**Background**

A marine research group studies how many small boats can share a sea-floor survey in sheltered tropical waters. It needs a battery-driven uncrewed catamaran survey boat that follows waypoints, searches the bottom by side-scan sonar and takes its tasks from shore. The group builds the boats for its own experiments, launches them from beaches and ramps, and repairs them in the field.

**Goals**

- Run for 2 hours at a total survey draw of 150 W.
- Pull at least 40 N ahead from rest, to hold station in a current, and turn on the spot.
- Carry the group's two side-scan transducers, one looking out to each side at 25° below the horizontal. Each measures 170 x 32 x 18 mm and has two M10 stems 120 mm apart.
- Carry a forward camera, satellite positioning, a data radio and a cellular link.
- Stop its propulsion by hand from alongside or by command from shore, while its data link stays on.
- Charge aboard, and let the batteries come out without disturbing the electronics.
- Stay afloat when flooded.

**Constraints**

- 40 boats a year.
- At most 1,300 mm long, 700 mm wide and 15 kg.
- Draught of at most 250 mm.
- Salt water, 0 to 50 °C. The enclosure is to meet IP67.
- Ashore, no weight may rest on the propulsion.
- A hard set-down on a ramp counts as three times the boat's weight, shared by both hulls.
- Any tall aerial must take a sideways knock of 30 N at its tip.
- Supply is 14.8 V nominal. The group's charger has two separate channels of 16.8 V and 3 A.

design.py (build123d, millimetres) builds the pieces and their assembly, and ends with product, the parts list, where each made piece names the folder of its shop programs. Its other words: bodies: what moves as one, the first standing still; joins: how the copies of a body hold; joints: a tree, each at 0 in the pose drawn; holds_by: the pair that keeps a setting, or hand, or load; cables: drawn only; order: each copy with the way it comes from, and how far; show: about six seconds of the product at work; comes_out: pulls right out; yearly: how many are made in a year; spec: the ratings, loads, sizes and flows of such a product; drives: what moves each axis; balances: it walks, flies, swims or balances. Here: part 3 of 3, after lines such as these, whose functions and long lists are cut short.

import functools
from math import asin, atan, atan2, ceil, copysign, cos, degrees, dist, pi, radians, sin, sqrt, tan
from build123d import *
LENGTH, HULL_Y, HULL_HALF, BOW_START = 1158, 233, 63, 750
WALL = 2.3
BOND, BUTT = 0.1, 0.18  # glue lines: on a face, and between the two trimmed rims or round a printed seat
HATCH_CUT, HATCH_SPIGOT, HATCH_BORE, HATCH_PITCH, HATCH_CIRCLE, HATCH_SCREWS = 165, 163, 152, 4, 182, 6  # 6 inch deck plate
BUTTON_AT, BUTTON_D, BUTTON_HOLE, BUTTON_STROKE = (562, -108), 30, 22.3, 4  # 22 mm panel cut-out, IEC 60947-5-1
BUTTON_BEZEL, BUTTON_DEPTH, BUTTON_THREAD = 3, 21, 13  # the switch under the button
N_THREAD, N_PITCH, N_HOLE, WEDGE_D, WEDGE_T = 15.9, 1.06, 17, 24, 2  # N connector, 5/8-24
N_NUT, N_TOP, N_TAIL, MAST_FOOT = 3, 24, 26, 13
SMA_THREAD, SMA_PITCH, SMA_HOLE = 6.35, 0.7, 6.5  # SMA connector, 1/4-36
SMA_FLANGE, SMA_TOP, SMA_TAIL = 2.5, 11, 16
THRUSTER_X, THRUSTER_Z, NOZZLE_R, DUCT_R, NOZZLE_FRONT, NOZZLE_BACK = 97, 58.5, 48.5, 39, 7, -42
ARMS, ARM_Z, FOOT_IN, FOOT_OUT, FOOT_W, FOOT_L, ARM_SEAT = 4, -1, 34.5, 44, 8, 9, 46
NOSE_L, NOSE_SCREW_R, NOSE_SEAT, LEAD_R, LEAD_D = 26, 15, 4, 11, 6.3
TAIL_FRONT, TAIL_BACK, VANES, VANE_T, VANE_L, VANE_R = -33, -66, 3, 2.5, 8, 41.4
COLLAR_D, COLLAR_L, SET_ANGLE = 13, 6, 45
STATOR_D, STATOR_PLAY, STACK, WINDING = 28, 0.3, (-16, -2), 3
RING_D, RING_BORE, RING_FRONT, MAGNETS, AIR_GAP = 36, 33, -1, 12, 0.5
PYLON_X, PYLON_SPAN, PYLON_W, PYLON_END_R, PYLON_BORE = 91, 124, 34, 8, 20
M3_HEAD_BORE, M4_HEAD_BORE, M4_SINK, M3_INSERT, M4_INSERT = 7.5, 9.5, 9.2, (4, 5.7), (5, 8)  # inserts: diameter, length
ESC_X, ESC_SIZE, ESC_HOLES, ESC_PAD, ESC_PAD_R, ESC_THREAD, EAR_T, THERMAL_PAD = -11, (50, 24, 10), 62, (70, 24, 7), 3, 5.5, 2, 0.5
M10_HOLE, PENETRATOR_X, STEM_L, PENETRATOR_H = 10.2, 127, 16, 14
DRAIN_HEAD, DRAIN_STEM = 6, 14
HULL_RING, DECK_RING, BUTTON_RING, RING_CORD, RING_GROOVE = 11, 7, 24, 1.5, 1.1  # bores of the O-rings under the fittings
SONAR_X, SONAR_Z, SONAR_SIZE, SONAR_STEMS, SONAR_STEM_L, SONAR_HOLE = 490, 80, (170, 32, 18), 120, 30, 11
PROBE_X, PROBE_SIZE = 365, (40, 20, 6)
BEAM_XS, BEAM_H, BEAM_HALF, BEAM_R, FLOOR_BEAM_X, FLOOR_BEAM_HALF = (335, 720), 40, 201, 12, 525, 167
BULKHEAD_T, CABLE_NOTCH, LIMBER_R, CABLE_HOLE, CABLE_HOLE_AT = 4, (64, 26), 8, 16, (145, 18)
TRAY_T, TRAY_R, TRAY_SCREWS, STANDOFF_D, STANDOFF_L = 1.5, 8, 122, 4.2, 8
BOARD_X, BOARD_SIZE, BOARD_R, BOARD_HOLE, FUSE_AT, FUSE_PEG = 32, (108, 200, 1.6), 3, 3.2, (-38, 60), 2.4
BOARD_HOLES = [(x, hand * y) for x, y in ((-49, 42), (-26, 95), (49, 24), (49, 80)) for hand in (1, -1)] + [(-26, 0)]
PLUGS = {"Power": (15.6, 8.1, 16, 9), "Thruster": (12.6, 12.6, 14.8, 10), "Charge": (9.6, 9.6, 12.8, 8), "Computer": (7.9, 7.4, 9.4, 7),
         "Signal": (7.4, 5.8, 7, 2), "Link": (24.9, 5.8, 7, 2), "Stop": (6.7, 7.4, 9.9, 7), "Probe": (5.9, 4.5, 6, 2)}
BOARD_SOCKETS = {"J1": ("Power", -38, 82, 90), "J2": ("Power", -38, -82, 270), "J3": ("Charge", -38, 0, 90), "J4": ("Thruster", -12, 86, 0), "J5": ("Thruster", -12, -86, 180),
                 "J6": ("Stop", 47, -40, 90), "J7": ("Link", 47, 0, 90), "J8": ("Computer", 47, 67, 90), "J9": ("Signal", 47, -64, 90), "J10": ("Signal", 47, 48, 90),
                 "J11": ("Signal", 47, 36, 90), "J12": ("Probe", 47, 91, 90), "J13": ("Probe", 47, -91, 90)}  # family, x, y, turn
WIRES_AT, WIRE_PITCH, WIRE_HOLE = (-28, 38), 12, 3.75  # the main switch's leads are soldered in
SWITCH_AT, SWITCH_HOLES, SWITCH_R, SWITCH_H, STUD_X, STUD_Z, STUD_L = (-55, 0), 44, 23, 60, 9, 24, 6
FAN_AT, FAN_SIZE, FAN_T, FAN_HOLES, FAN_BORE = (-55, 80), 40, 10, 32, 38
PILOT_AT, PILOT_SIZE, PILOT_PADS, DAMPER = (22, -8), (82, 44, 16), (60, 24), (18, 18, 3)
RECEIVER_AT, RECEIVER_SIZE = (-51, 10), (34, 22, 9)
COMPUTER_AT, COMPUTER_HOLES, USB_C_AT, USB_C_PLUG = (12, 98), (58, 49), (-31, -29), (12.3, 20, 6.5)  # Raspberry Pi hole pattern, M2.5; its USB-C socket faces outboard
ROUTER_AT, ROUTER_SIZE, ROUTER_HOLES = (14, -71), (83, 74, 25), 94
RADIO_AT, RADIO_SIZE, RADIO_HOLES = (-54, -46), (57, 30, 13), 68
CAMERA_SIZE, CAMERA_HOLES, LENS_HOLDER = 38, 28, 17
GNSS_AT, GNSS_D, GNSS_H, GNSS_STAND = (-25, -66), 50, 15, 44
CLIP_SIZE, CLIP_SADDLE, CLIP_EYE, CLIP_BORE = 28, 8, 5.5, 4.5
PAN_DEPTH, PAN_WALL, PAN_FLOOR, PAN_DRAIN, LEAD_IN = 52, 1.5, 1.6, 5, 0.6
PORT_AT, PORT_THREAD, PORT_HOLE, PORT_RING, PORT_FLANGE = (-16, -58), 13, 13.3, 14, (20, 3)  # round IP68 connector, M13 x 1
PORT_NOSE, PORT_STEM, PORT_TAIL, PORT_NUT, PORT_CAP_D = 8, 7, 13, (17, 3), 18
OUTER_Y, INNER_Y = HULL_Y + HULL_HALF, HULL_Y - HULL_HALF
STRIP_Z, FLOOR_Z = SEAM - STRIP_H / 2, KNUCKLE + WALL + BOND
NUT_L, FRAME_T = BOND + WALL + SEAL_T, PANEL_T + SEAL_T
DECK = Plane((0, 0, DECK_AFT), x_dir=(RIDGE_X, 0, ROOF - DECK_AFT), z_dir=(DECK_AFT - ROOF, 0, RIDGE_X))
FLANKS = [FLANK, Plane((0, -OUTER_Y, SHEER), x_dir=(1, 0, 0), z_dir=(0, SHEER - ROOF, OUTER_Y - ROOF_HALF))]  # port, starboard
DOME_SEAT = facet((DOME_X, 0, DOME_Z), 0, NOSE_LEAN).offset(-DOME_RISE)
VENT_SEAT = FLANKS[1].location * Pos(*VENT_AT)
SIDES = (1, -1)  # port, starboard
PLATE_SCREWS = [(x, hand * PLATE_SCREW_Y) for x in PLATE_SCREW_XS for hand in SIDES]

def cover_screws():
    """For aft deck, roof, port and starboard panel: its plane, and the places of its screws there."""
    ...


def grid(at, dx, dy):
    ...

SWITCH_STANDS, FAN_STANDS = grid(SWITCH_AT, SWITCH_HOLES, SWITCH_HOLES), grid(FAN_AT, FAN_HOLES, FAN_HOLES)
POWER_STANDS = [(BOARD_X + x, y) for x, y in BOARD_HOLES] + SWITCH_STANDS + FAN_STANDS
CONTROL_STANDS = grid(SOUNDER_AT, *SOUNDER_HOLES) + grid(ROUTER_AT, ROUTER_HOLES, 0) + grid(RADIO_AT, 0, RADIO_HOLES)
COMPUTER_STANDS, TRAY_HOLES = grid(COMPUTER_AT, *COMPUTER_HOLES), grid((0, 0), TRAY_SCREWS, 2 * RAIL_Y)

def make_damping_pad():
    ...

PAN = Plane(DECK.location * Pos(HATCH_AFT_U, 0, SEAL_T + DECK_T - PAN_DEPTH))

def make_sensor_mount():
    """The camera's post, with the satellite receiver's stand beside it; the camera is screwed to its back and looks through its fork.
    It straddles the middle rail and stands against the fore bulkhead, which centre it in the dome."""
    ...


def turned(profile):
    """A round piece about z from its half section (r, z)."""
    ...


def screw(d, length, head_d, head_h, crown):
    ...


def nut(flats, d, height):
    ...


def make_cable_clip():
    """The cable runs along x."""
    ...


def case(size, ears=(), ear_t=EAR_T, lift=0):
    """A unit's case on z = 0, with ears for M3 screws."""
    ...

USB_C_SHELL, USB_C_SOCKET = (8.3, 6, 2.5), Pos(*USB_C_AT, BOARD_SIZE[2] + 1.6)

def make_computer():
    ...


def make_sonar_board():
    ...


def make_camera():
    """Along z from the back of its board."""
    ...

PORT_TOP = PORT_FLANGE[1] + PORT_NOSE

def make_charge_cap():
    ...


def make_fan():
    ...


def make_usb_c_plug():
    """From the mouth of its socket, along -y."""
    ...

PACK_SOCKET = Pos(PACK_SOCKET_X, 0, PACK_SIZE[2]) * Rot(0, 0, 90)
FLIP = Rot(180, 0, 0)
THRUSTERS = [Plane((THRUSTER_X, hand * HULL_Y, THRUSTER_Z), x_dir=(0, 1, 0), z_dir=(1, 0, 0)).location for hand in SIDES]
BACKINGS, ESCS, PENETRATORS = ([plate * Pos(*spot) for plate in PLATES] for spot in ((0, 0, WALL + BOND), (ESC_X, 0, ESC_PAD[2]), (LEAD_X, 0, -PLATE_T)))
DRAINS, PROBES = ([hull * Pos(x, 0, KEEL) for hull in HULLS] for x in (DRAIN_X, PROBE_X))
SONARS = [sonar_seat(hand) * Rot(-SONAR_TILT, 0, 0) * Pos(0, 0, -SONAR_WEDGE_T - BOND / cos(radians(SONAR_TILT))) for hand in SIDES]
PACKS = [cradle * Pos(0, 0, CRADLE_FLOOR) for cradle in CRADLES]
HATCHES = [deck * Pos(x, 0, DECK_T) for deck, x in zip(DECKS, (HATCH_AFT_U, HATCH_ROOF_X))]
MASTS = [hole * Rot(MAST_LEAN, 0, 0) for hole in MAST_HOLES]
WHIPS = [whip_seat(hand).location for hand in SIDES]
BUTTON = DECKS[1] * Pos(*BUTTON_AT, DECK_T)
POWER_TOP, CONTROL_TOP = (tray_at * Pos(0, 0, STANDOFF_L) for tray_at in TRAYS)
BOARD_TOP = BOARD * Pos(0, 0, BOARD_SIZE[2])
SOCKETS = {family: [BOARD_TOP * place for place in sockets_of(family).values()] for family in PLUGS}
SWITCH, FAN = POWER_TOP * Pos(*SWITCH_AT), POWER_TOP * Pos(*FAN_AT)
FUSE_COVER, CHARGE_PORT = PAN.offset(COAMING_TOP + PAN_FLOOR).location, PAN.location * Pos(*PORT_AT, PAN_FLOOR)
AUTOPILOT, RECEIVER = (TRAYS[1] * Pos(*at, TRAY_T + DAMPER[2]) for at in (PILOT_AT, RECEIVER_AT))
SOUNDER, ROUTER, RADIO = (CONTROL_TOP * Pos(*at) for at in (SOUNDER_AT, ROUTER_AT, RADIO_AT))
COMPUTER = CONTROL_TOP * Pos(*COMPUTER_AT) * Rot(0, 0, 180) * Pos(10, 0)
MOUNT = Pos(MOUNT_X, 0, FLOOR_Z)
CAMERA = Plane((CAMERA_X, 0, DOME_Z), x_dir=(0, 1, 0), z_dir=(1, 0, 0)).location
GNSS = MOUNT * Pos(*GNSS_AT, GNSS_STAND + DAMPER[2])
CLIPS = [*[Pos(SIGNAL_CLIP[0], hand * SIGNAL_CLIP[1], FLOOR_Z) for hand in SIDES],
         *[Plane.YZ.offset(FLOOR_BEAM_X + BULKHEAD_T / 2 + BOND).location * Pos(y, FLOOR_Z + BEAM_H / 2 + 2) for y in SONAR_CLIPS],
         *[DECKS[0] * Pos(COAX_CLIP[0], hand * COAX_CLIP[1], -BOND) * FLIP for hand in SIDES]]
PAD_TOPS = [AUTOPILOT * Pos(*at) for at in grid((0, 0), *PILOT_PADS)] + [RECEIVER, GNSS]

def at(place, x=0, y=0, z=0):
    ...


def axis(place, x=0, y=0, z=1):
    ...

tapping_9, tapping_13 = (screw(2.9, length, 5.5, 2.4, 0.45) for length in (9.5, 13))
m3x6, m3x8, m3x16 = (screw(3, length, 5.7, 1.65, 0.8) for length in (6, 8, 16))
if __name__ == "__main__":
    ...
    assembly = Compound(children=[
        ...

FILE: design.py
        CHARGE_PORT * Pos(0, 0, -PAN_FLOOR) * FLIP * nut(PORT_NUT[0], PORT_THREAD, PORT_NUT[1]),  # Charge port nut-1
        CHARGE_PORT * make_charge_cap(),  # Charge cap-1
        FAN * make_fan(),  # Fan-1
        *[POWER_TOP * Pos(*hole, FAN_T) * m3x16 for hole in FAN_STANDS],  # Fan screw
        *[POWER_TOP * Pos(*hole, EAR_T) * m3x6 for hole in SWITCH_STANDS],  # Unit screw
        *[CONTROL_TOP * Pos(*hole, BOARD_SIZE[2] if k < 4 else EAR_T) * m3x6 for k, hole in enumerate(CONTROL_STANDS)],  # Unit screw
        *[CONTROL_TOP * Pos(*hole, BOARD_SIZE[2]) * screw(2.5, 6, 4.7, 1.4, 0.8) for hole in COMPUTER_STANDS],  # Computer screw
        *[top * Pos(0, 0, -DAMPER[2]) * make_damping_pad() for top in PAD_TOPS],  # Damping pad
        AUTOPILOT * case(PILOT_SIZE),  # Autopilot-1
        RECEIVER * case(RECEIVER_SIZE),  # Radio receiver-1
        COMPUTER * make_computer(),  # Computer-1
        COMPUTER * USB_C_SOCKET * make_usb_c_plug(),  # USB-C plug-1
        SOUNDER * make_sonar_board(),  # Sonar board-1
        ROUTER * case(ROUTER_SIZE, grid((0, 0), ROUTER_HOLES, 0)),  # Cellular router-1
        RADIO * Rot(0, 0, 90) * case(RADIO_SIZE, grid((0, 0), RADIO_HOLES, 0)),  # Data radio-1
        *[place * make_cable_clip() for place in CLIPS],  # Cable clip
        MOUNT * make_sensor_mount(),  # Sensor mount-1
        CAMERA * make_camera(),  # Camera-1
        *[CAMERA * Pos(*hole) * FLIP * tapping_9 for hole in grid((0, 0), CAMERA_HOLES, CAMERA_HOLES)],  # Camera screw
        GNSS * turned([(0, 0), (GNSS_D / 2, 0), (GNSS_D / 2, GNSS_H - 5), (GNSS_D / 2 - 5, GNSS_H), (0, GNSS_H)]),  # Satellite receiver-1
    ])


# ---------------------------------------------------------------- the product
def made(name, material, finish, **more):
    return {name: {"folder": name.lower().replace(" ", "_"), "material": material, "finish": finish, **more}}


def bought(name, what, finish=None, material=None, grams=None, **more):
    told = {"finish": finish, "material": material, "grams": grams}
    return {name: {"bought": what, **{key: value for key, value in told.items() if value}, **more}}


def stainless(name, what):
    return bought(name, what, "stainless steel", "stainless steel 316")


def seal(name, bore, cord=RING_CORD):
    return bought(name, f"ORING {bore}x{cord}", "black rubber", "rubber EPDM")


def thread(male, d, pitch, z0, z1, x=0):
    return {"male": male, "d": d, "pitch": pitch, "from": [x, 0, z0], "to": [x, 0, z1]}


def copies(name, first, last=None):
    """Names from 1 to first, or from first to last."""
    return [f"{name}-{k}" for k in (range(first, last + 1) if last else range(1, first + 1))]


def share(name, each, k):
    """The copies that belong to unit k, which has so many."""
    return copies(name, each * (k - 1) + 1, each * k)


def put(names, way=None, travel=40):
    return {"put": [names] if isinstance(names, str) else names, **({"from": list(way), "travel": travel} if way else {})}


def put_sealed(names, rings, way, travel):
    """A fitting takes its O-rings on the bench, and goes in with them."""
    group = names[0].lower()
    return [{"group": group, "steps": [put(names), put(rings, -way, 30)]}, put(f"@{group}", way, travel)]


GREY, BLACK, WHITE = "#bcbcc2 plastic", "black plastic", "white plastic"
ABOVE, BELOW, AHEAD, ASTERN = Vector(0, 0, 1), Vector(0, 0, -1), Vector(1, 0, 0), Vector(-1, 0, 0)
PROPELLERS, ROTORS, LIDS = ("Left hand propeller-1", "Right hand propeller-1"), ("port", "starboard"), ("aft lid", "roof lid")
BOTH = (1, 2)
PANELS, PANEL_FRAMES = ([f"{hand} {name}-1" for hand in ("Port", "Starboard")] for name in ("flank panel", "panel frame"))
BEAMS, RAILS = ["Aft bulkhead-1", "Floor beam-1", "Fore bulkhead-1"], copies("Floor rail", 3)
AFT_SCREWS, ROOF_SCREWS, PANEL_SCREWS = (len(spots) for _, spots in cover_screws()[:3])
BOARD_SOCKET_NAMES = [name for family in PLUGS for name in copies(f"{family} socket", len(SOCKETS[family]))]
BOARD_PLUG_NAMES = {name.replace("socket", "plug"): name for name in BOARD_SOCKET_NAMES}
CONNECTORS = {"Power": ("XT60 connector 60 A", "yellow plastic", 4), "Thruster": ("Molex Mega-Fit connector, 4 pins 23 A", BLACK, 4), "Charge": ("Molex Mini-Fit Jr connector, 4 pins 9 A", WHITE, 2),
              "Computer": ("JST VH connector, 2 pins", WHITE, 0.8), "Signal": ("JST XH connector, 2 pins", WHITE, 0.3), "Link": ("JST XH connector, 9 pins", WHITE, 1),
              "Stop": ("Molex Micro-Fit connector, 2 pins", BLACK, 0.6), "Probe": ("JST PH connector, 2 pins", WHITE, 0.2)}
MAST = "glass-fibre rod antenna 900 MHz 5 dBi with N plug"
MAIN_SWITCH = "two-pole rotary battery switch 48 V 50 A with detent, IP66"
MOTOR = f"frameless brushless outrunner motor for sea water, potted stator 28 x 14, ring and {MAGNETS} magnets encapsulated in epoxy, sensorless, 14.8 V 200 W"


def thruster_steps(k):
    unit = THRUSTERS[k - 1]
    rotor = [put(f"Rotor plate-{k}"), put(f"Rotor shaft-{k}", AHEAD, 12), put(f"Motor rotor-{k}", AHEAD, 50)]
    duct = [put(f"Nozzle-{k}"), put(share("Nozzle insert", 4, k), ABOVE, 8)]
    return {"group": f"thruster {k}", "steps": [
        put(f"Stator base-{k}"), put(f"Sleeve bearing-{2 * k - 1}", ASTERN, 10), put(f"Sleeve bearing-{2 * k}", AHEAD, 16), put(f"Motor stator-{k}", ASTERN, 26),
        {"group": f"rotor {k}", "steps": rotor}, put(f"@rotor {k}", ASTERN, 45),
        put(f"Shaft collar-{k}", AHEAD, 10), put(f"Collar screw, thread lock-{k}", axis(unit * Rot(0, 0, SET_ANGLE), 1, 0, 0), 22),
        put(PROPELLERS[k - 1], ASTERN, 32), put(share("Propeller screw, thread lock", 2, k), ASTERN, 10),
        put(f"Nose cone-{k}", AHEAD, 10), put(share("Nose screw", 2, k), AHEAD, 30),
        {"group": f"duct {k}", "steps": duct}, put(f"@duct {k}", ASTERN, 45),
        *[put(name, axis(unit * turn, 1, 0, 0), 18) for name, turn in zip(share("Arm screw", ARMS, k), PolarLocations(0, ARMS))],
        put(f"Tail cone-{k}", ASTERN, 20),
        *[put(name, axis(unit * turn, 1, 0, 0), 18) for name, turn in zip(share("Tail screw", VANES, k), PolarLocations(0, VANES, start_angle=30))],
        put(f"Pylon-{k}", ABOVE, 10), put(share("Nozzle washer", 4, k), ABOVE, 12), put(share("Nozzle screw, thread lock", 4, k), ABOVE, 34)]}


def drive_steps(k):
    """Thruster, pylon, plate and controller are built and run on the bench, and go under the stern as one."""
    steps = [put(f"Heat plate-{k}"), *put_sealed([f"Penetrator-{k}"], f"Hull O-ring-{k}", BELOW, 20), put(f"Hull nut-{k}", ABOVE, 15),
             thruster_steps(k), put(f"@thruster {k}", BELOW, 20), put(share("Pylon washer", 2, k), BELOW, 12), put(share("Pylon screw, thread lock", 2, k), BELOW, 30),
             put(f"Anode-{k}", BELOW, 10), put(f"Anode screw-{k}", BELOW, 20),
             put(f"Thermal pad-{k}", ABOVE, 10), put(f"Speed controller-{k}", ABOVE, 10), put(share("Controller screw, thread lock", 2, k), ABOVE, 15), put(f"Plate O-ring-{k}", ABOVE, 20)]
    return [{"group": f"drive {k}", "steps": steps}, {"put": [f"@drive {k}"], "path": [[0, 0, -24], [-170, 0, 0]]}, put(share("Plate screw", len(PLATE_SCREWS), k), BELOW, 17)]


def backing_steps(k):
    steps = [put(f"Backing frame-{k}"), put(share("Frame insert", len(PLATE_SCREWS), k), BELOW, 10)]
    return [{"group": f"backing {k}", "steps": steps}, put(f"@backing {k}", ABOVE, 120)]


def hatch_steps(k):
    up = axis(HATCHES[k - 1])
    return [put(f"Hatch ring-{k}", up, 20), put(share("Hatch screw", HATCH_SCREWS, k), up, 20),
            put(share("Hatch washer", HATCH_SCREWS, k), -up, 16), put(share("Hatch nut", HATCH_SCREWS, k), -up, 16)]


def pan_steps():
    up = PAN.z_dir
    steps = [put("Drip pan-1"), put(copies("Pan insert", 2), up, PAN_DEPTH), put("Switch seal-1", -up, 10),
             *put_sealed(["Charge port-1"], "Charge port O-ring-1", up, PAN_DEPTH + PORT_TAIL), put("Charge port nut-1", -up, 15)]
    return [{"group": "pan", "steps": steps}, put("@pan", -up, 20)]


def mast_steps(k):
    up = axis(MASTS[k - 1])
    return [put(f"Mast wedge-{2 * k}", -up, 10), put(f"N socket-{k}", -up, 32), put(f"Mast wedge-{2 * k - 1}", up, 25), put(f"N socket nut-{k}", up, 25)]


def antenna_steps(k):
    up = axis(MASTS[k - 1])
    steps = [put([f"Tall antenna base-{k}", f"Tall antenna rod-{k}"]), put(f"Antenna sleeve-{k}", -up, 60)]
    return [{"group": f"tall antenna {k}", "steps": steps}, put(f"@tall antenna {k}", up, 20), put(f"Short antenna-{k}", axis(WHIPS[k - 1]), 15)]


def bottom_steps(k):
    """Skeg, drain and sonar of one hull."""
    inward, plug_names = axis(SONARS[k - 1]), [put(f"Drain plug-{k}"), put(f"Hull O-ring-{k + 2}", ABOVE, 30)]
    return [put(f"Skeg-{k}", BELOW, 70), put(f"Drain socket-{k}", ABOVE, 200),
            {"group": f"drain {k}", "steps": plug_names}, {"put": [f"@drain {k}"], "path": [[0, 0, -DRAIN_STEM - 1], [0, SIDES[k - 1] * 60, 0]]},
            put(f"Sonar wedge-{2 * k - 1}", -inward, 20), {"put": [f"Sonar wedge-{2 * k}"], "path": [list(inward * 20), [0, 0, 200]]},
            *put_sealed([f"Sonar transducer-{k}"], share("Hull O-ring", 2, k + 2), -inward, 40),
            *[{"put": share(name, 2, k), "path": [list(inward * 20), [0, 0, 200]]} for name in ("Sonar washer", "Sonar nut")]]


def cradle_steps(k):
    steps = [put(f"Battery cradle-{k}"), {"put": share("Battery strap", 2, k), "in_place": "threaded"}]
    return [{"group": f"cradle {k}", "steps": steps}, put(f"@cradle {k}", ABOVE, 150)]


def frame_steps(k):
    out = FLANKS[k - 1].z_dir
    steps = [put(PANEL_FRAMES[k - 1]), put(share("Panel nut", PANEL_SCREWS, k), -out, 10)]
    return [{"group": f"panel frame {k}", "steps": steps}, put(f"@panel frame {k}", -out, 20)]


def pack_steps(k):
    """By its loop down through the flank, forward, and down between the open straps of its cradle; then its plug, and the panel."""
    out = FLANKS[k - 1].z_dir
    return [{"put": [f"Battery pack-{k}"], "path": [[0, 0, 25], [-55, SIDES[k - 1] * 3, 0], [0, 0, 200]]}, put(f"Power plug-{k + 2}", ABOVE, 120),
            put(f"Panel seal-{k}", out, 15), put(PANELS[k - 1], out, 15), put(share("Panel screw", PANEL_SCREWS, k), out, 12)]


def lead(d, colour, first, *points, last=BELOW):
    """A cable through points; it leaves along first and arrives along last. A pair (point, way) fixes its way in between."""
    spots = [Vector(p[0] if len(p) == 2 else p) for p in map(tuple, points)]
    ways = [(b - a).normalized() + (c - b).normalized() for a, b, c in zip(spots, spots[1:], spots[2:])]
    ways = [first, *[Vector(p[1]) if len(p) == 2 else way for p, way in zip(map(tuple, points[1:]), ways)], last]
    return {"d": d, "finish": f"{colour} rubber", "through": [["hull", [round(v, 1) for v in p], [round(v, 3) for v in Vector(way).normalized()]] for p, way in zip(spots, ways)]}

def hop(d, colour, a, b, rise=15):
    """From the top of one unit over to the top of another."""
    way, top = Vector(b.X - a.X, b.Y - a.Y, 0), max(a.Z, b.Z) + rise
    step = way.normalized() * min(rise, way.length / 2 - 0.5)
    return lead(d, colour, ABOVE, a, (Vector(a.X, a.Y, top) + step, way), (Vector(b.X, b.Y, top) - step, way), b)


def plug_top(ref):
    family, x, y, _ = BOARD_SOCKETS[ref]
    return at(BOARD_TOP, x, y, sum(PLUGS[family][2:]))


def pilot_port(x, y):
    return at(AUTOPILOT, x, y, PILOT_SIZE[2])


def router_port(x, y):
    return at(ROUTER, x, y, ROUTER_SIZE[2])


def from_computer(d, colour, y, z, rise, *points, last=BELOW):
    """Out of a socket in the computer's aft end, and up and over in a half turn."""
    mouth = at(COMPUTER, 44.5, y, BOARD_SIZE[2] + z)
    return lead(d, colour, ASTERN, mouth, (mouth + Vector(-rise / 2 - 2, 0, rise / 2), ABOVE), (mouth + Vector(-2, 0, rise), AHEAD), *points, last=last)


def hull_leads(k):
    """All that runs between hull k and the bridge."""
    hand, unit, gland = SIDES[k], THRUSTERS[k], PENETRATORS[k]
    esc = lambda x, y: at(ESCS[k], x, hand * y, ESC_SIZE[2])
    p = lambda x, y, z: (x, hand * y, z)
    clip = lambda n: (at(CLIPS[n], z=CLIP_EYE), axis(CLIPS[n], 1, 0, 0))
    bored = lambda x, dz, way: (p(x, CABLE_HOLE_AT[0], FLOOR_Z + CABLE_HOLE_AT[1] + dz), way)
    stud = lambda way: at(SWITCH, way * STUD_X, hand * (SWITCH_R + STUD_L), STUD_Z)
    wire_pad = lambda way: at(BOARD_TOP, WIRES_AT[0] + way * WIRE_PITCH / 2, hand * WIRES_AT[1])
    bend, run, rise, inboard = 3.2 * LEAD_D, STRIP_Z - CABLE_NOTCH[1] / 2, PENETRATOR_X - THRUSTER_X, (0, -hand, 0)
    sounder, phases = at(SOUNDER, -32, hand * 7, BOARD_SIZE[2] + 10), esc(PENETRATOR_X - PYLON_X - ESC_X - 2 * bend, 0)
    turns = [(cos(radians(a)), sin(radians(a))) for a in range(0, 181, 45)]
    return [
        lead(LEAD_D, "black", AHEAD, at(unit, 0, LEAD_R, STACK[1] + WINDING),
             *[(at(unit, 0, LEAD_R + bend * (1 - c), rise - bend * (1 - s)), (c, 0, s)) for c, s in turns[:3]], (at(gland, z=-PENETRATOR_H), ABOVE),
             *[(phases + Vector(bend * (1 + c), 0, bend * s + 4), (-s, 0, c)) for c, s in turns], phases),
        lead(6, "red", ABOVE, esc(-12, 5), p(88, HULL_Y + 9, 208), (p(150, HULL_Y + 10, run), AHEAD), (p(BEAM_XS[0] + 6, HULL_Y + 10, run), AHEAD),
             p(400, 215, 248), p(440, 150, 290), (p(450, 110, 304), inboard), plug_top(("J4", "J5")[k])),
        lead(2.5, "white", ABOVE, esc(-20, -6), p(80, HULL_Y - 8, 210), (p(150, HULL_Y - 14, run), AHEAD), (p(BEAM_XS[0] + 4, HULL_Y - 14, run), AHEAD),
             p(385, 182, 241), clip(k), bored(FLOOR_BEAM_X, -4, AHEAD), (p(554, 118, 253), inboard), p(556, 40, 270), p(580, 23 - 8 * hand, 280),
             (pilot_port(-34, hand * 15) + Vector(-14, 0, 14), AHEAD), pilot_port(-34, hand * 15)),
        lead(7, "red", ABOVE, at(PACKS[k] * PACK_SOCKET, z=sum(PLUGS["Power"][2:])), p(570, 218, 275), p(490, 160, 312), p(440, 104, 316), plug_top(("J1", "J2")[k])),
        lead(4, "red", (0, hand, 0), stud(1), (p(398, 43, 280), AHEAD), (p(412, 41, 279), AHEAD), wire_pad(-1)),
        lead(4, "red", (0, hand, 0), stud(-1), (p(384, 47, 287), AHEAD), (p(416, 41, 290), AHEAD), wire_pad(1)),
        lead(2.5, "grey", ABOVE, at(PROBES[k], z=WALL + BOND + PROBE_SIZE[2]), p(385, 215, 170), p(440, 180, 250), p(490, 125, 276), plug_top(("J12", "J13")[k]) + Vector(-3, hand * 11, 13),
             plug_top(("J12", "J13")[k])),
        lead(4, "black", axis(SONARS[k]), at(SONARS[k], -hand * SONAR_STEMS / 2, 0, SONAR_STEM_L), p(434, 222, 118), p(455, 205, 190), p(485, 175, 248), bored(FLOOR_BEAM_X, 3, AHEAD),
             (p(545, 125, 256), inboard), *([p(545, 75, 262)] if hand > 0 else [clip(2), clip(3), p(538, -15, 260)]), sounder + Vector(-45, 0, 14), (sounder + Vector(-16, 0, 16), AHEAD), sounder),
        lead(3, "grey", -axis(MASTS[k]), at(MASTS[k], z=-N_TAIL), (p(314, 160, 290), AHEAD), clip(4 + k), p(520, 90, 328), (558, -46 + hand * 22, 304), at(RADIO, 0, hand * 18, RADIO_SIZE[2])),
        lead(3, "grey", -axis(WHIPS[k]), at(WHIPS[k], z=-SMA_TAIL), (p(769, 177, 252), (-1, -hand * 0.5, 0)), bored(BEAM_XS[1], 0, ASTERN), p(704, 128, 264),
             (700, -71 + hand * 38, 300), router_port(32, hand * 24)),
    ]


# Rails. Each side has a circuit of its own, so the two 14.8 V 15 Ah packs never meet: pack (J1, J2), 25 A fuse, one pole of the main switch,
#     relay (K1, K2), then 2 x 2.5 mm2 from J4 or J5 to a 30 A controller; 13 A rated and 17 A peak. Three phases of 1.3 mm2 go to each motor;
#     the pulses come from the autopilot. No brakes and no encoders.
#   Charging, with the main switch off: a plain two-channel 16.8 V 3 A charger, the capped port in the drip pan, 4 x 0.5 mm2 to J3, then a diode and a 5 A fuse to each pack.
#     The diodes keep the port dead without a charger.
#   Electronics: fed from both poles through a diode each and a 5 A fuse, 2.5 A at the most.
#   Stop loop: 12 V, the button's closed contact (J6), a contact of the self-holding relay K3, the coils of K1, K2 and K4, then Q1.
#     The button alone drops K3, which stays out until the operator's reset sends it a pulse. Q1 lies outside this latch: the autopilot holds it on while it runs,
#     and keeps it off after a commanded kill until the reset. On loss of the radio link it keeps the drives, holds station and then returns to the launch point.
#     Each time the loop closes, K4 fills each controller's capacitors from its own pack through 47 ohms, 7 W, which K1 and K2 then bridge.
#     The autopilot reads the button and both relays' outputs through J7, so it also finds a welded contact.
#   5 V 3 A from U1: autopilot with receiver, data radio and satellite receiver (J7), computer with camera (J8).
#   12 V 1.67 A from U2, which takes 9 to 36 V: router (J9), sonar board with both transducers (J10), fan (J11), relays. The leak probes (J12, J13) report through J7.
#   The controllers' leads unplug at the board and the autopilot, and are laid in with the aft deck off.
USB_C_END, CHARGE_TAIL = at(COMPUTER * USB_C_SOCKET, y=-USB_C_PLUG[1]), at(CHARGE_PORT, z=-PORT_TAIL)
CABLES = [
    *hull_leads(0), *hull_leads(1),
    lead(3, "yellow", BELOW, at(BUTTON, z=-BUTTON_DEPTH), (552, -104, 322), (528, -84, 302), (514, -52, 299), plug_top("J6")),
    lead(4.5, "red", ABOVE, plug_top("J3"), ((412, -18, 297), (-0.4, -1, 0.1)), ((406, -45, 298), (-0.1, -1, 0)), ((401, -75, 297), (-0.2, -1, -0.1)), ((396, -91, 280), (-0.2, 0, -1)),
         ((391, -74, 263), (-0.15, 1, 0)), ((389, -58, 280), (-0.1, 0, 1)), CHARGE_TAIL, last=PAN.z_dir),
    hop(4, "grey", plug_top("J7"), pilot_port(-34, 0), 22),
    lead(3.5, "red", ABOVE, plug_top("J8"), (530, 88, 294), (600, 150, 284), (USB_C_END + Vector(-18, 20, 4), AHEAD), USB_C_END, last=(0, -1, 0)),
    hop(3, "red", plug_top("J9"), router_port(-34, 16), 14),
    hop(3, "red", plug_top("J10"), at(SOUNDER, 32, -7, BOARD_SIZE[2] + 10), 24),
    lead(2, "red", ABOVE, plug_top("J11"), (495, 38, 284), (430, 42, 299), (388, 66, 290), at(FAN, 0, 0, FAN_T - 1)),
    hop(2.5, "grey", pilot_port(-24, 7), at(RECEIVER, 0, -4, RECEIVER_SIZE[2]), 14),
    hop(2.5, "grey", pilot_port(-20, -19), at(RADIO, 0, 0, RADIO_SIZE[2]), 19),
    from_computer(4, "blue", 18, 7, 34, (635, 50, 300), (657, -36, 301), router_port(16, 10)),
    from_computer(3, "grey", 0, 12, 38, (645, 70, 306), (662, 8, 290), pilot_port(8, -2)),
    from_computer(3, "black", -18, 12, 24, (650, 95, 292), (671, 63, 284), at(SOUNDER, 32, 7, BOARD_SIZE[2] + 10)),
    from_computer(3, "black", -18, 4, 44, (690, 80, 314), (757, 38, 328), at(CAMERA, CAMERA_SIZE / 2, 0, BOARD_SIZE[2] / 2), last=(0, -1, 0)),
    lead(3, "black", ASTERN, at(GNSS, -GNSS_D / 2, 0, 5), (708, -48, 286), pilot_port(34, -12)),
]

product = {
    "name": "Uncrewed catamaran survey boat",
    "yearly": 40,
    "pieces": {
        **made("Lower shell", "ASA", GREY), **made("Upper shell", "ASA", GREY), **made("Skeg", "ASA", GREY), **made("Seam strip", "ASA", GREY),
        **made("Aft bulkhead", "ASA", GREY), **made("Fore bulkhead", "ASA", GREY), **made("Floor beam", "ASA", GREY), **made("Floor rail", "ASA", GREY),
        **made("Stern foam", "foam", "#9fc4dd plastic"), **made("Bow foam", "foam", "#9fc4dd plastic"),
        **made("Deck seal", "foam", "black foam"), **made("Roof seal", "foam", "black foam"), **made("Panel seal", "foam", "black foam"),  # closed-cell EPDM sponge
        **made("Aft deck", "ASA", GREY), **made("Roof", "ASA", GREY), **made("Port flank panel", "ASA", GREY), **made("Starboard flank panel", "ASA", GREY),
        **made("Port panel frame", "ASA", BLACK), **made("Starboard panel frame", "ASA", BLACK),
        **made("Sonar wedge", "ASA", GREY), **made("Drain socket", "stainless steel 316", "stainless steel"),
        **made("Mast wedge", "PA12", BLACK), **made("Nozzle", "PA12", BLACK), **made("Tail cone", "PA12", BLACK), **made("Stator base", "PA12", BLACK),
        **made("Nose cone", "PA12", BLACK), **made("Left hand propeller", "PA12", BLACK), **made("Right hand propeller", "PA12", BLACK),
        **made("Sleeve bearing", "acetal (POM)", WHITE), **made("Rotor plate", "stainless steel 316", "stainless steel"),
        **made("Rotor shaft", "stainless steel 316", "stainless steel"), **made("Shaft collar", "stainless steel 316", "stainless steel"),
        **made("Pylon", "acetal (POM)", WHITE), **made("Heat plate", "aluminium 6061-T6", "anodised aluminium"),
        **made("Backing frame", "ABS", BLACK), **made("Mast doubler", "aluminium 5052-H32", "aluminium"),
        **made("Battery cradle", "ASA", BLACK), **made("Sensor mount", "ASA", BLACK),
        **made("Drip pan", "ASA", BLACK), **made("Fuse cover", "ASA", BLACK), **made("Switch seal", "foam", "black foam"),
        **made("Power tray", "aluminium 5052-H32", "aluminium"), **made("Control tray", "aluminium 5052-H32", "aluminium"),
        **made("Damping pad", "foam", "black foam"), **made("Power board", "FR4", "green"),
        **bought("Hatch ring", "deck plate ring, 6 inch", WHITE, "ASA", 110, threads=[thread(False, HATCH_BORE, HATCH_PITCH, 0, -14)]),
        **bought("Hatch lid", "screw-in deck plate lid, 6 inch", WHITE, "ASA", 115, threads=[thread(True, HATCH_BORE, HATCH_PITCH, 0, -12)]),
        **bought("Lid O-ring", "ring of soft closed-cell EPDM sponge cord, 153 bore, cord 2.5, greased", "black foam", "foam", 1),
        # The flush screws have their heads painted in the hull's grey, and a nylon locking patch.
        **{name: told for cover in ("Deck", "Panel") for name, told in {
            **bought(f"{cover} screw", "ISO10642 M3x8", "#bcbcc2 paint", "stainless steel 316"),
            **bought(f"{cover} nut", "blind flanged bonding nut M3", "stainless steel", "stainless steel 316", 2.3, threads=[thread(False, 3, 0.5, NUT_L, 0)])}.items()},
        **seal("Hull O-ring", HULL_RING), **seal("Deck O-ring", DECK_RING), **seal("Stop switch O-ring", BUTTON_RING),
        **stainless("Hatch screw", "ISO10642 M4x16"), **stainless("Hatch washer", "ISO7089 M4"), **stainless("Hatch nut", "ISO10511 M4"),
        **bought("Stop switch", "emergency stop switch 22 mm IP67, latching, 1 NC 24 V 3 A", BLACK, "PA6-GF30", 35, threads=[thread(True, 22, 1.5, 0, -BUTTON_THREAD)]),
        **bought("Stop button", "emergency stop switch 22 mm IP67, latching, 1 NC 24 V 3 A", "#e02830 plastic", "ASA", 10),
        **bought("Stop switch nut", "back nut M22 x 1.5", BLACK, "PA6-GF30", 3, threads=[thread(False, 22, 1.5, 0, 5)]),
        **bought("N socket", "N bulkhead socket 5/8-24", "nickel", "stainless steel 316", 32, threads=[thread(True, N_THREAD, N_PITCH, 0, N_TOP)]),
        **bought("N socket nut", "panel nut 5/8-24", "nickel", "stainless steel 316", 3, threads=[thread(False, N_THREAD, N_PITCH, 0, N_NUT)]),
        **bought("Tall antenna base", MAST, "nickel", "stainless steel 316", 75, threads=[thread(False, N_THREAD, N_PITCH, MAST_FOOT, N_TOP)]),
        **bought("Tall antenna rod", MAST, BLACK, "PA6-GF30", 60),
        **bought("Antenna sleeve", "adhesive heat-shrink sleeve 30 mm", "#f2cf1a plastic", "PVC", 2),
        **bought("SMA socket", "SMA bulkhead socket 1/4-36 IP67", "blackened steel", "stainless steel 316", 8,
                 threads=[thread(True, SMA_THREAD, SMA_PITCH, 0, -9), thread(True, SMA_THREAD, SMA_PITCH, SMA_FLANGE, SMA_TOP)]),
        **bought("SMA nut", "panel nut 1/4-36", "nickel", "stainless steel 316", 1, threads=[thread(False, SMA_THREAD, SMA_PITCH, 0, 2.5)]),
        **bought("Short antenna", "cellular swivel antenna, SMA plug", BLACK, "ASA", 24, threads=[thread(False, SMA_THREAD, SMA_PITCH, SMA_FLANGE + 1, SMA_TOP)]),
        **bought("Vent", "membrane vent M6 IP68", "dark grey plastic", "PA6-GF30", 1, threads=[thread(True, 6, 1, 0, -9)]), **stainless("Vent nut", "ISO4032 M6"),
        **bought("Camera dome", "acrylic camera dome window 110 mm", "clear", "acrylic", 68),
        **bought("Motor stator", MOTOR, "copper", "electrical steel M270-35A", 55),
        **bought("Motor rotor", MOTOR, "black paint", "stainless steel 430", 49),
        **stainless("Collar screw, thread lock", "ISO4026 M3x4"), **stainless("Propeller screw, thread lock", "ISO7380 M3x8"), **stainless("Nose screw", "TAPPING 2.9x13"),
        **stainless("Arm screw", "TAPPING 2.9x9.5"), **stainless("Tail screw", "TAPPING 2.9x9.5"), **stainless("Nozzle insert", f"INSERT M3x{M3_INSERT[1]}"),
        **stainless("Nozzle screw, thread lock", "ISO4762 M3x20"), **stainless("Pylon screw, thread lock", "ISO4762 M4x20"),
        **stainless("Nozzle washer", "ISO7089 M3"), **stainless("Pylon washer", "ISO7089 M4"),
        **bought("Anode", "zinc button anode 18 x 10", "zinc", "zinc", 14), **stainless("Anode screw", "ISO4762 M4x12"),
        **stainless("Plate screw", "ISO10642 M4x16"), **stainless("Frame insert", f"INSERT M4x{M4_INSERT[1]}"),
        **bought("Plate O-ring", "EPDM O-ring, 86 bore, cord 3, laid in an oblong groove", "black rubber", "rubber EPDM", 2),
        **bought("Cable clip", "self-adhesive cable clip 28 x 28 for 2.5 to 4.5 mm", BLACK, "PA6", 2),
        **bought("Thermal pad", "thermal pad 0.5 mm", "grey rubber", "silicone", 1),
        **bought("Speed controller", "potted reversing sensorless speed controller 7-26 V 30 A", "blue plastic", "aluminium 6061-T6", 35), **stainless("Controller screw, thread lock", "ISO7380 M3x6"),
        **bought("Penetrator", "potted cable penetrator M10", "red anodised aluminium", "aluminium 6061-T6", 9, threads=[thread(True, 10, 1.5, 0, STEM_L)]),
        **bought("Drain plug", "hexagon drain plug M10", "stainless steel", "stainless steel 316", 16, threads=[thread(True, 10, 1.5, 0, DRAIN_STEM)]),
        **bought("Sonar transducer", "potted side-scan sonar transducer 450 kHz, two stainless M10 stems", BLACK, "PVC", 165,
                 threads=[thread(True, 10, 1.5, 0, SONAR_STEM_L, way * SONAR_STEMS / 2) for way in SIDES]),
        **stainless("Sonar washer", "ISO7089 M10"), **stainless("Sonar nut", "ISO7040 M10"), **stainless("Hull nut", "ISO4032 M10"),
        **bought("Leak probe", "leak sensor probe, two contacts", "blue plastic", "ABS", 4),
        **bought("Battery pack", "lithium-ion battery pack 14.8 V 15 Ah with fuse, balancing protection board, thermistor, XT60 socket and pull loop", "#2c5fb0 plastic", "PVC", 1120),
        **bought("Battery strap", "hook and loop strap 20 x 350", "black fabric", "fabric", 6, flexible=True),
        # The plate screws and the screws in the standoffs have a nylon locking patch.
        **stainless("Tray screw", "ISO7380 M4x12"), **stainless("Standoff", f"STANDOFF M3x{STANDOFF_L}"), **stainless("Computer standoff", f"STANDOFF M2.5x{STANDOFF_L}"),
        **{name: told for family, (what, finish, grams) in CONNECTORS.items() for half in ("socket", "plug")
           for name, told in bought(f"{family} {half}", f"{what}, {'board header' if half == 'socket' else 'cable plug'}", finish, "PA6", grams).items()},
        **bought("USB-C plug", "USB-C cable plug", BLACK, "PVC", 3),
        **stainless("Board screw", "ISO7380 M3x6"), **stainless("Unit screw", "ISO7380 M3x6"), **stainless("Fan screw", "ISO7380 M3x16"), **stainless("Computer screw", "ISO7380 M2.5x6"),
        **bought("Main switch", MAIN_SWITCH, BLACK, "PA6-GF30", 115), **bought("Main switch knob", MAIN_SWITCH, "red plastic", "PA6-GF30", 12),
        **bought("Charge port", "round panel connector M13 IP68, 4 female contacts 5 A", BLACK, "PA6-GF30", 6,
                 threads=[thread(True, PORT_THREAD, 1, 0, -PORT_STEM), thread(True, PORT_THREAD, 1, PORT_FLANGE[1], PORT_TOP)]),
        **bought("Charge port nut", "back nut M13 x 1", BLACK, "PA6-GF30", 0.5, threads=[thread(False, PORT_THREAD, 1, 0, PORT_NUT[1])]),
        **bought("Charge cap", "screw cap M13 x 1 IP68, with its gasket and tether", BLACK, "PA6-GF30", 2, threads=[thread(False, PORT_THREAD, 1, PORT_FLANGE[1] + 1, PORT_TOP)]),
        **seal("Charge port O-ring", PORT_RING), **stainless("Pan insert", f"INSERT M3x{M3_INSERT[1]}"),
        **bought("Thumb screw", "knurled thumb screw DIN 653 M3 x 6 with nylon locking patch", "stainless steel", "stainless steel 316", 2.5, threads=[thread(True, 3, 0.5, 0, -6)]),
        **bought("Fan", "fan 40 x 10, 12 V 0.7 W", BLACK, "PBT-GF30", 14),
        **bought("Autopilot", "autopilot module with inertial sensors, 5 V 2.5 W", "dark grey plastic", "ABS", 45),
        **bought("Radio receiver", "remote control receiver 2.4 GHz, 5 V 0.5 W", BLACK, "ABS", 10),
        **bought("Computer", "single-board computer 85 x 56, 5 V 6 W", "green", "FR4", 55), **bought("Sonar board", "two-channel side-scan sonar module, 12 V 4 W", "blue plastic", "FR4", 50),
        **bought("Cellular router", "cellular router, 12 V 4 W", "anodised aluminium", "aluminium 6063-T6", 125), **bought("Data radio", "data radio 900 MHz, two antenna ports, 5 V 2 W", "dark grey plastic", "ABS", 20),
        **bought("Camera", "USB board camera 38 x 38 with M12 lens, 5 V 1 W", BLACK, "FR4", 20), **stainless("Camera screw", "TAPPING 2.9x9.5"),
        **bought("Satellite receiver", "GNSS receiver with compass, 5 V 0.5 W", BLACK, "ABS", 33),
    },
    "bodies": {
        "hull": ["Lower shell-1"],
        **{f"{name} rotor": [f"Motor rotor-{k}", f"Rotor plate-{k}", f"Rotor shaft-{k}", f"Shaft collar-{k}", f"Collar screw, thread lock-{k}", PROPELLERS[k - 1], *share("Propeller screw, thread lock", 2, k)]
           for k, name in zip(BOTH, ROTORS)},
        **{name: [f"Hatch lid-{k}"] for k, name in zip(BOTH, LIDS)},
        "button": ["Stop button-1"], "knob": ["Main switch knob-1"], "cap": ["Charge cap-1"],
    },
    # The shell is bonded with methacrylate, which fills what the forming leaves: its glue lines are drawn thin
    # The seals of decks and panels are stuck to their ledges by their own adhesive. The hatch rings with their screws, the drip pan and the mast fittings are bedded in polyurethane sealant.
    # Each transducer's O-rings seat on the milled face of its wedge. It is bedded in the same sealant, which also fills the holes round its stems.
    # The stainless screws in the heat plates are set in jointing paste, and a zinc anode guards each plate.
    "joins": [
        *[[name, "Lower shell-1", "glue"] for name in ["Upper shell-1", "Sensor mount-1", *BEAMS, *RAILS, *copies("Seam strip", 2), *copies("Skeg", 2), *copies("Sonar wedge", 4), *copies("Backing frame", 2),
                                                       *copies("Drain socket", 2), *copies("Battery cradle", 2), *copies("Leak probe", 2), *copies("Cable clip", 2)]],
        *[[name, "Upper shell-1", "glue"] for name in ["Deck seal-1", "Roof seal-1", "Camera dome-1", *copies("Seam strip", 2), *PANEL_FRAMES, *copies("Deck nut", AFT_SCREWS + ROOF_SCREWS)]],
        *[[rail, beam, "glue"] for rail in RAILS for beam in BEAMS],
        *[[name, "Floor beam-1", "glue"] for name in copies("Cable clip", 3, 4)],
        *[[name, "Aft deck-1", "glue"] for name in ["Hatch ring-1", *copies("Mast doubler", 2), *copies("Cable clip", 5, 6)]],
        ["Hatch ring-2", "Roof-1", "glue"], ["Drip pan-1", "Hatch ring-1", "glue"], ["Switch seal-1", "Drip pan-1", "glue"],
        *[[name, "Drip pan-1", "press"] for name in copies("Pan insert", 2)],  # knurled and set hot
        *[[name, f"Hatch ring-{k}", "glue"] for k in BOTH for name in share("Hatch screw", HATCH_SCREWS, k)],
        *[join for k in BOTH for join in (
            [f"Mast wedge-{2 * k - 1}", "Aft deck-1", "glue"], [f"Mast wedge-{2 * k}", f"Mast doubler-{k}", "glue"], [f"N socket-{k}", f"Mast wedge-{2 * k}", "glue"],
            [f"Sonar transducer-{k}", f"Sonar wedge-{2 * k - 1}", "glue"], [f"Stern foam-{k}", "Aft bulkhead-1", "glue"], [f"Bow foam-{k}", "Fore bulkhead-1", "glue"],
            *[[name, PANEL_FRAMES[k - 1], "glue"] for name in [f"Panel seal-{k}", *share("Panel nut", PANEL_SCREWS, k)]],
            *[[name, f"Battery cradle-{k}", "glue"] for name in share("Battery strap", 2, k)], [f"Power plug-{k + 2}", f"Battery pack-{k}", "press"],
            [f"Tall antenna rod-{k}", f"Tall antenna base-{k}", "glue"],  # as sold
            [f"Antenna sleeve-{k}", f"Tall antenna base-{k}", "glue"], [f"Thermal pad-{k}", f"Heat plate-{k}", "glue"],  # by their own adhesive
            [f"Motor stator-{k}", f"Stator base-{k}", "glue"], [f"Motor rotor-{k}", f"Rotor plate-{k}", "glue"], [f"Rotor shaft-{k}", f"Rotor plate-{k}", "glue"],  # epoxy
            *[[name, f"Stator base-{k}", "press"] for name in share("Sleeve bearing", 2, k)],  # their flanges are shut in between rotor plate and collar
            *[[name, f"Nozzle-{k}", "press"] for name in share("Nozzle insert", 4, k)],  # knurled and set hot
            *[[name, f"Backing frame-{k}", "press"] for name in share("Frame insert", len(PLATE_SCREWS), k)],  # knurled and set hot
            *[[name, f"Battery pack-{k}", "tie"] for name in share("Battery strap", 2, k)])],  # closed by hook and loop
        *[[name, "Power tray-1", "press"] for name in copies("Standoff", len(POWER_STANDS))],  # self-clinching
        *[[name, "Control tray-1", "press"] for name in copies("Standoff", len(POWER_STANDS) + 1, len(POWER_STANDS + CONTROL_STANDS)) + copies("Computer standoff", 4)],
        *[[name, "Power board-1", "solder"] for name in BOARD_SOCKET_NAMES],
        *[[*pair, "press"] for pair in [*BOARD_PLUG_NAMES.items(), ("USB-C plug-1", "Computer-1")]],  # plugs hold by their contacts and pull out by hand
        *[[pad, other, "glue"] for pad, *pair in zip(copies("Damping pad", 6), ["Control tray-1"] * 5 + ["Sensor mount-1"], ["Autopilot-1"] * 4 + ["Radio receiver-1", "Satellite receiver-1"]) for other in pair],
    ],
    "joints": [
        *[{"name": f"{name} propeller", "type": "hinge", "on": "hull", "moves": f"{name} rotor", "at": list(at(unit)), "axis": [1, 0, 0]} for name, unit in zip(ROTORS, THRUSTERS)],
        *[{"name": name, "type": "screw", "on": "hull", "moves": name, "at": list(at(hatch)), "axis": list(axis(hatch)), "pitch": HATCH_PITCH, "range": [0, 1080], "comes_out": True}
          for name, hatch in zip(LIDS, HATCHES)],
        {"name": "stop", "type": "slide", "on": "hull", "moves": "button", "at": list(at(BUTTON)), "axis": [0, 0, -1], "range": [0, BUTTON_STROKE], "holds_by": ["Stop button-1", "Stop switch-1"]},
        {"name": "main switch", "type": "hinge", "on": "hull", "moves": "knob", "at": list(at(SWITCH)), "axis": [0, 0, 1], "range": [0, 90], "holds_by": ["Main switch knob-1", "Main switch-1"]},
        {"name": "charge cap", "type": "screw", "on": "hull", "moves": "cap", "at": list(at(CHARGE_PORT)), "axis": list(axis(CHARGE_PORT)), "pitch": 1, "range": [0, 360 * (PORT_NOSE - 1)], "comes_out": True},
    ],
    "drives": [{"joint": f"{name} propeller", "by": [f"Motor stator-{k}", f"Motor rotor-{k}"], "rated": 0.35, "peak": 0.5, "speed": 3500 * 6} for k, name in zip(BOTH, ROTORS)],
    "balances": True,
    "cables": CABLES,
    "order": [
        put("Lower shell-1"), *bottom_steps(1), *bottom_steps(2), put(copies("Leak probe", 2), ABOVE, 200), *backing_steps(1), *backing_steps(2),
        {"group": "frames", "steps": [put(BEAMS[1]), put(RAILS, BELOW, 10), put(BEAMS[::2], ABOVE, 220)]}, put("@frames", ABOVE, 200),
        put([*copies("Stern foam", 2), *copies("Bow foam", 2)], ABOVE, 180), *cradle_steps(1), *cradle_steps(2), put("Seam strip-1", ABOVE, 20), put("Seam strip-2", ABOVE, 20),
        *drive_steps(1), *drive_steps(2), put(copies("Cable clip", 2), ABOVE, 30), put(copies("Cable clip", 3, 4), AHEAD, 15),
        {"group": "power tray", "steps": [
            put("Power tray-1"), put(copies("Standoff", len(POWER_STANDS)), BELOW, 10),
            {"group": "board", "steps": [put("Power board-1"), put(BOARD_SOCKET_NAMES, ABOVE, 10)]},
            put("@board", ABOVE, 10), put(copies("Board screw", len(BOARD_HOLES)), ABOVE, 25),
            put(["Main switch-1", "Main switch knob-1"], ABOVE, 25), put(copies("Unit screw", 4), ABOVE, 55), put("Fan-1", ABOVE, 25), put(copies("Fan screw", 4), ABOVE, 25)]},
        {"group": "control tray", "steps": [
            put("Control tray-1"), put(copies("Standoff", len(POWER_STANDS) + 1, len(POWER_STANDS + CONTROL_STANDS)) + copies("Computer standoff", 4), BELOW, 10),
            put(copies("Damping pad", 5), ABOVE, 10), put(["Autopilot-1", "Radio receiver-1", "Computer-1", "Sonar board-1", "Cellular router-1", "Data radio-1"], ABOVE, 30),
            put(copies("Unit screw", 5, 4 + len(CONTROL_STANDS)) + copies("Computer screw", 4), ABOVE, 35)]},
        put("@power tray", ABOVE, 30), put("@control tray", ABOVE, 30), put(copies("Tray screw", 8), ABOVE, 70),
        put([name for name in BOARD_PLUG_NAMES if name != "Charge plug-1"], ABOVE, 50), put("USB-C plug-1", axis(COMPUTER, 0, -1, 0), 25),
        {"group": "sensors", "steps": [put("Sensor mount-1"), put("Camera-1", ASTERN, 26), put(copies("Camera screw", 4), ASTERN, 12), put("Damping pad-6", ABOVE, 10), put("Satellite receiver-1", ABOVE, 80)]},
        put("@sensors", ABOVE, 40),
        {"group": "deckhouse", "steps": [
            put("Upper shell-1"), put(copies("Deck nut", AFT_SCREWS), -DECK.z_dir, 10), put(copies("Deck nut", AFT_SCREWS + 1, AFT_SCREWS + ROOF_SCREWS), BELOW, 10),
            put("Camera dome-1", -DOME_SEAT.z_dir, 70), *put_sealed(["Vent-1"], "Deck O-ring-3", axis(VENT_SEAT), 15), put("Vent nut-1", -axis(VENT_SEAT), 15),
            *[step for k in BOTH for step in (*frame_steps(k), *put_sealed([f"SMA socket-{k}"], f"Deck O-ring-{k}", axis(WHIPS[k - 1]), 20), put(f"SMA nut-{k}", -axis(WHIPS[k - 1]), 20))]]},
        put("@deckhouse", ABOVE, 130), put("Deck seal-1", DECK.z_dir, 10), put("Roof seal-1", ABOVE, 10),
        {"group": "aft deck", "steps": [put("Aft deck-1"), put(copies("Mast doubler", 2) + copies("Cable clip", 5, 6), -DECK.z_dir, 10), *hatch_steps(1), *pan_steps(), *mast_steps(1), *mast_steps(2)]},
        put("@aft deck", ABOVE, 70), put(copies("Deck screw", AFT_SCREWS), DECK.z_dir, 12),
        put("Charge plug-1", ABOVE, 120), put("Fuse cover-1", PAN.z_dir, 60), put(copies("Thumb screw", 2), PAN.z_dir, 60), put("Charge cap-1", PAN.z_dir, 60),
        {"group": "roof", "steps": [put("Roof-1"), *hatch_steps(2), *put_sealed(["Stop switch-1", "Stop button-1"], "Stop switch O-ring-1", ABOVE, 50), put("Stop switch nut-1", BELOW, 45)]},
        put("@roof", ABOVE, 55), put(copies("Deck screw", AFT_SCREWS + 1, AFT_SCREWS + ROOF_SCREWS), ABOVE, 12),
        *pack_steps(1), *pack_steps(2),
        *[step for k in BOTH for step in (put(f"Lid O-ring-{k}", axis(HATCHES[k - 1]), 10), put(f"Hatch lid-{k}", axis(HATCHES[k - 1]), 22), *antenna_steps(k))],
    ],
    "show": [
        {"move": {"port propeller": -1440, "starboard propeller": 1440}, "seconds": 2, "steady": True},
        {"move": {"port propeller": -2520, "starboard propeller": 360}, "seconds": 1.5, "steady": True},
        {"move": {"port propeller": -3960, "starboard propeller": 1800}, "seconds": 2, "steady": True},
        {"move": {"stop": BUTTON_STROKE}, "seconds": 0.5},
    ],
    "spec": {"size": [LENGTH, 2 * OUTER_Y, None], "grams": 12000, "volts": 14.8, "watts": 150, "run_hours": 2, "ip": 67, "use": "boat, outdoor, salt water", "celsius": [0, 50], "rpm": 3500},
}
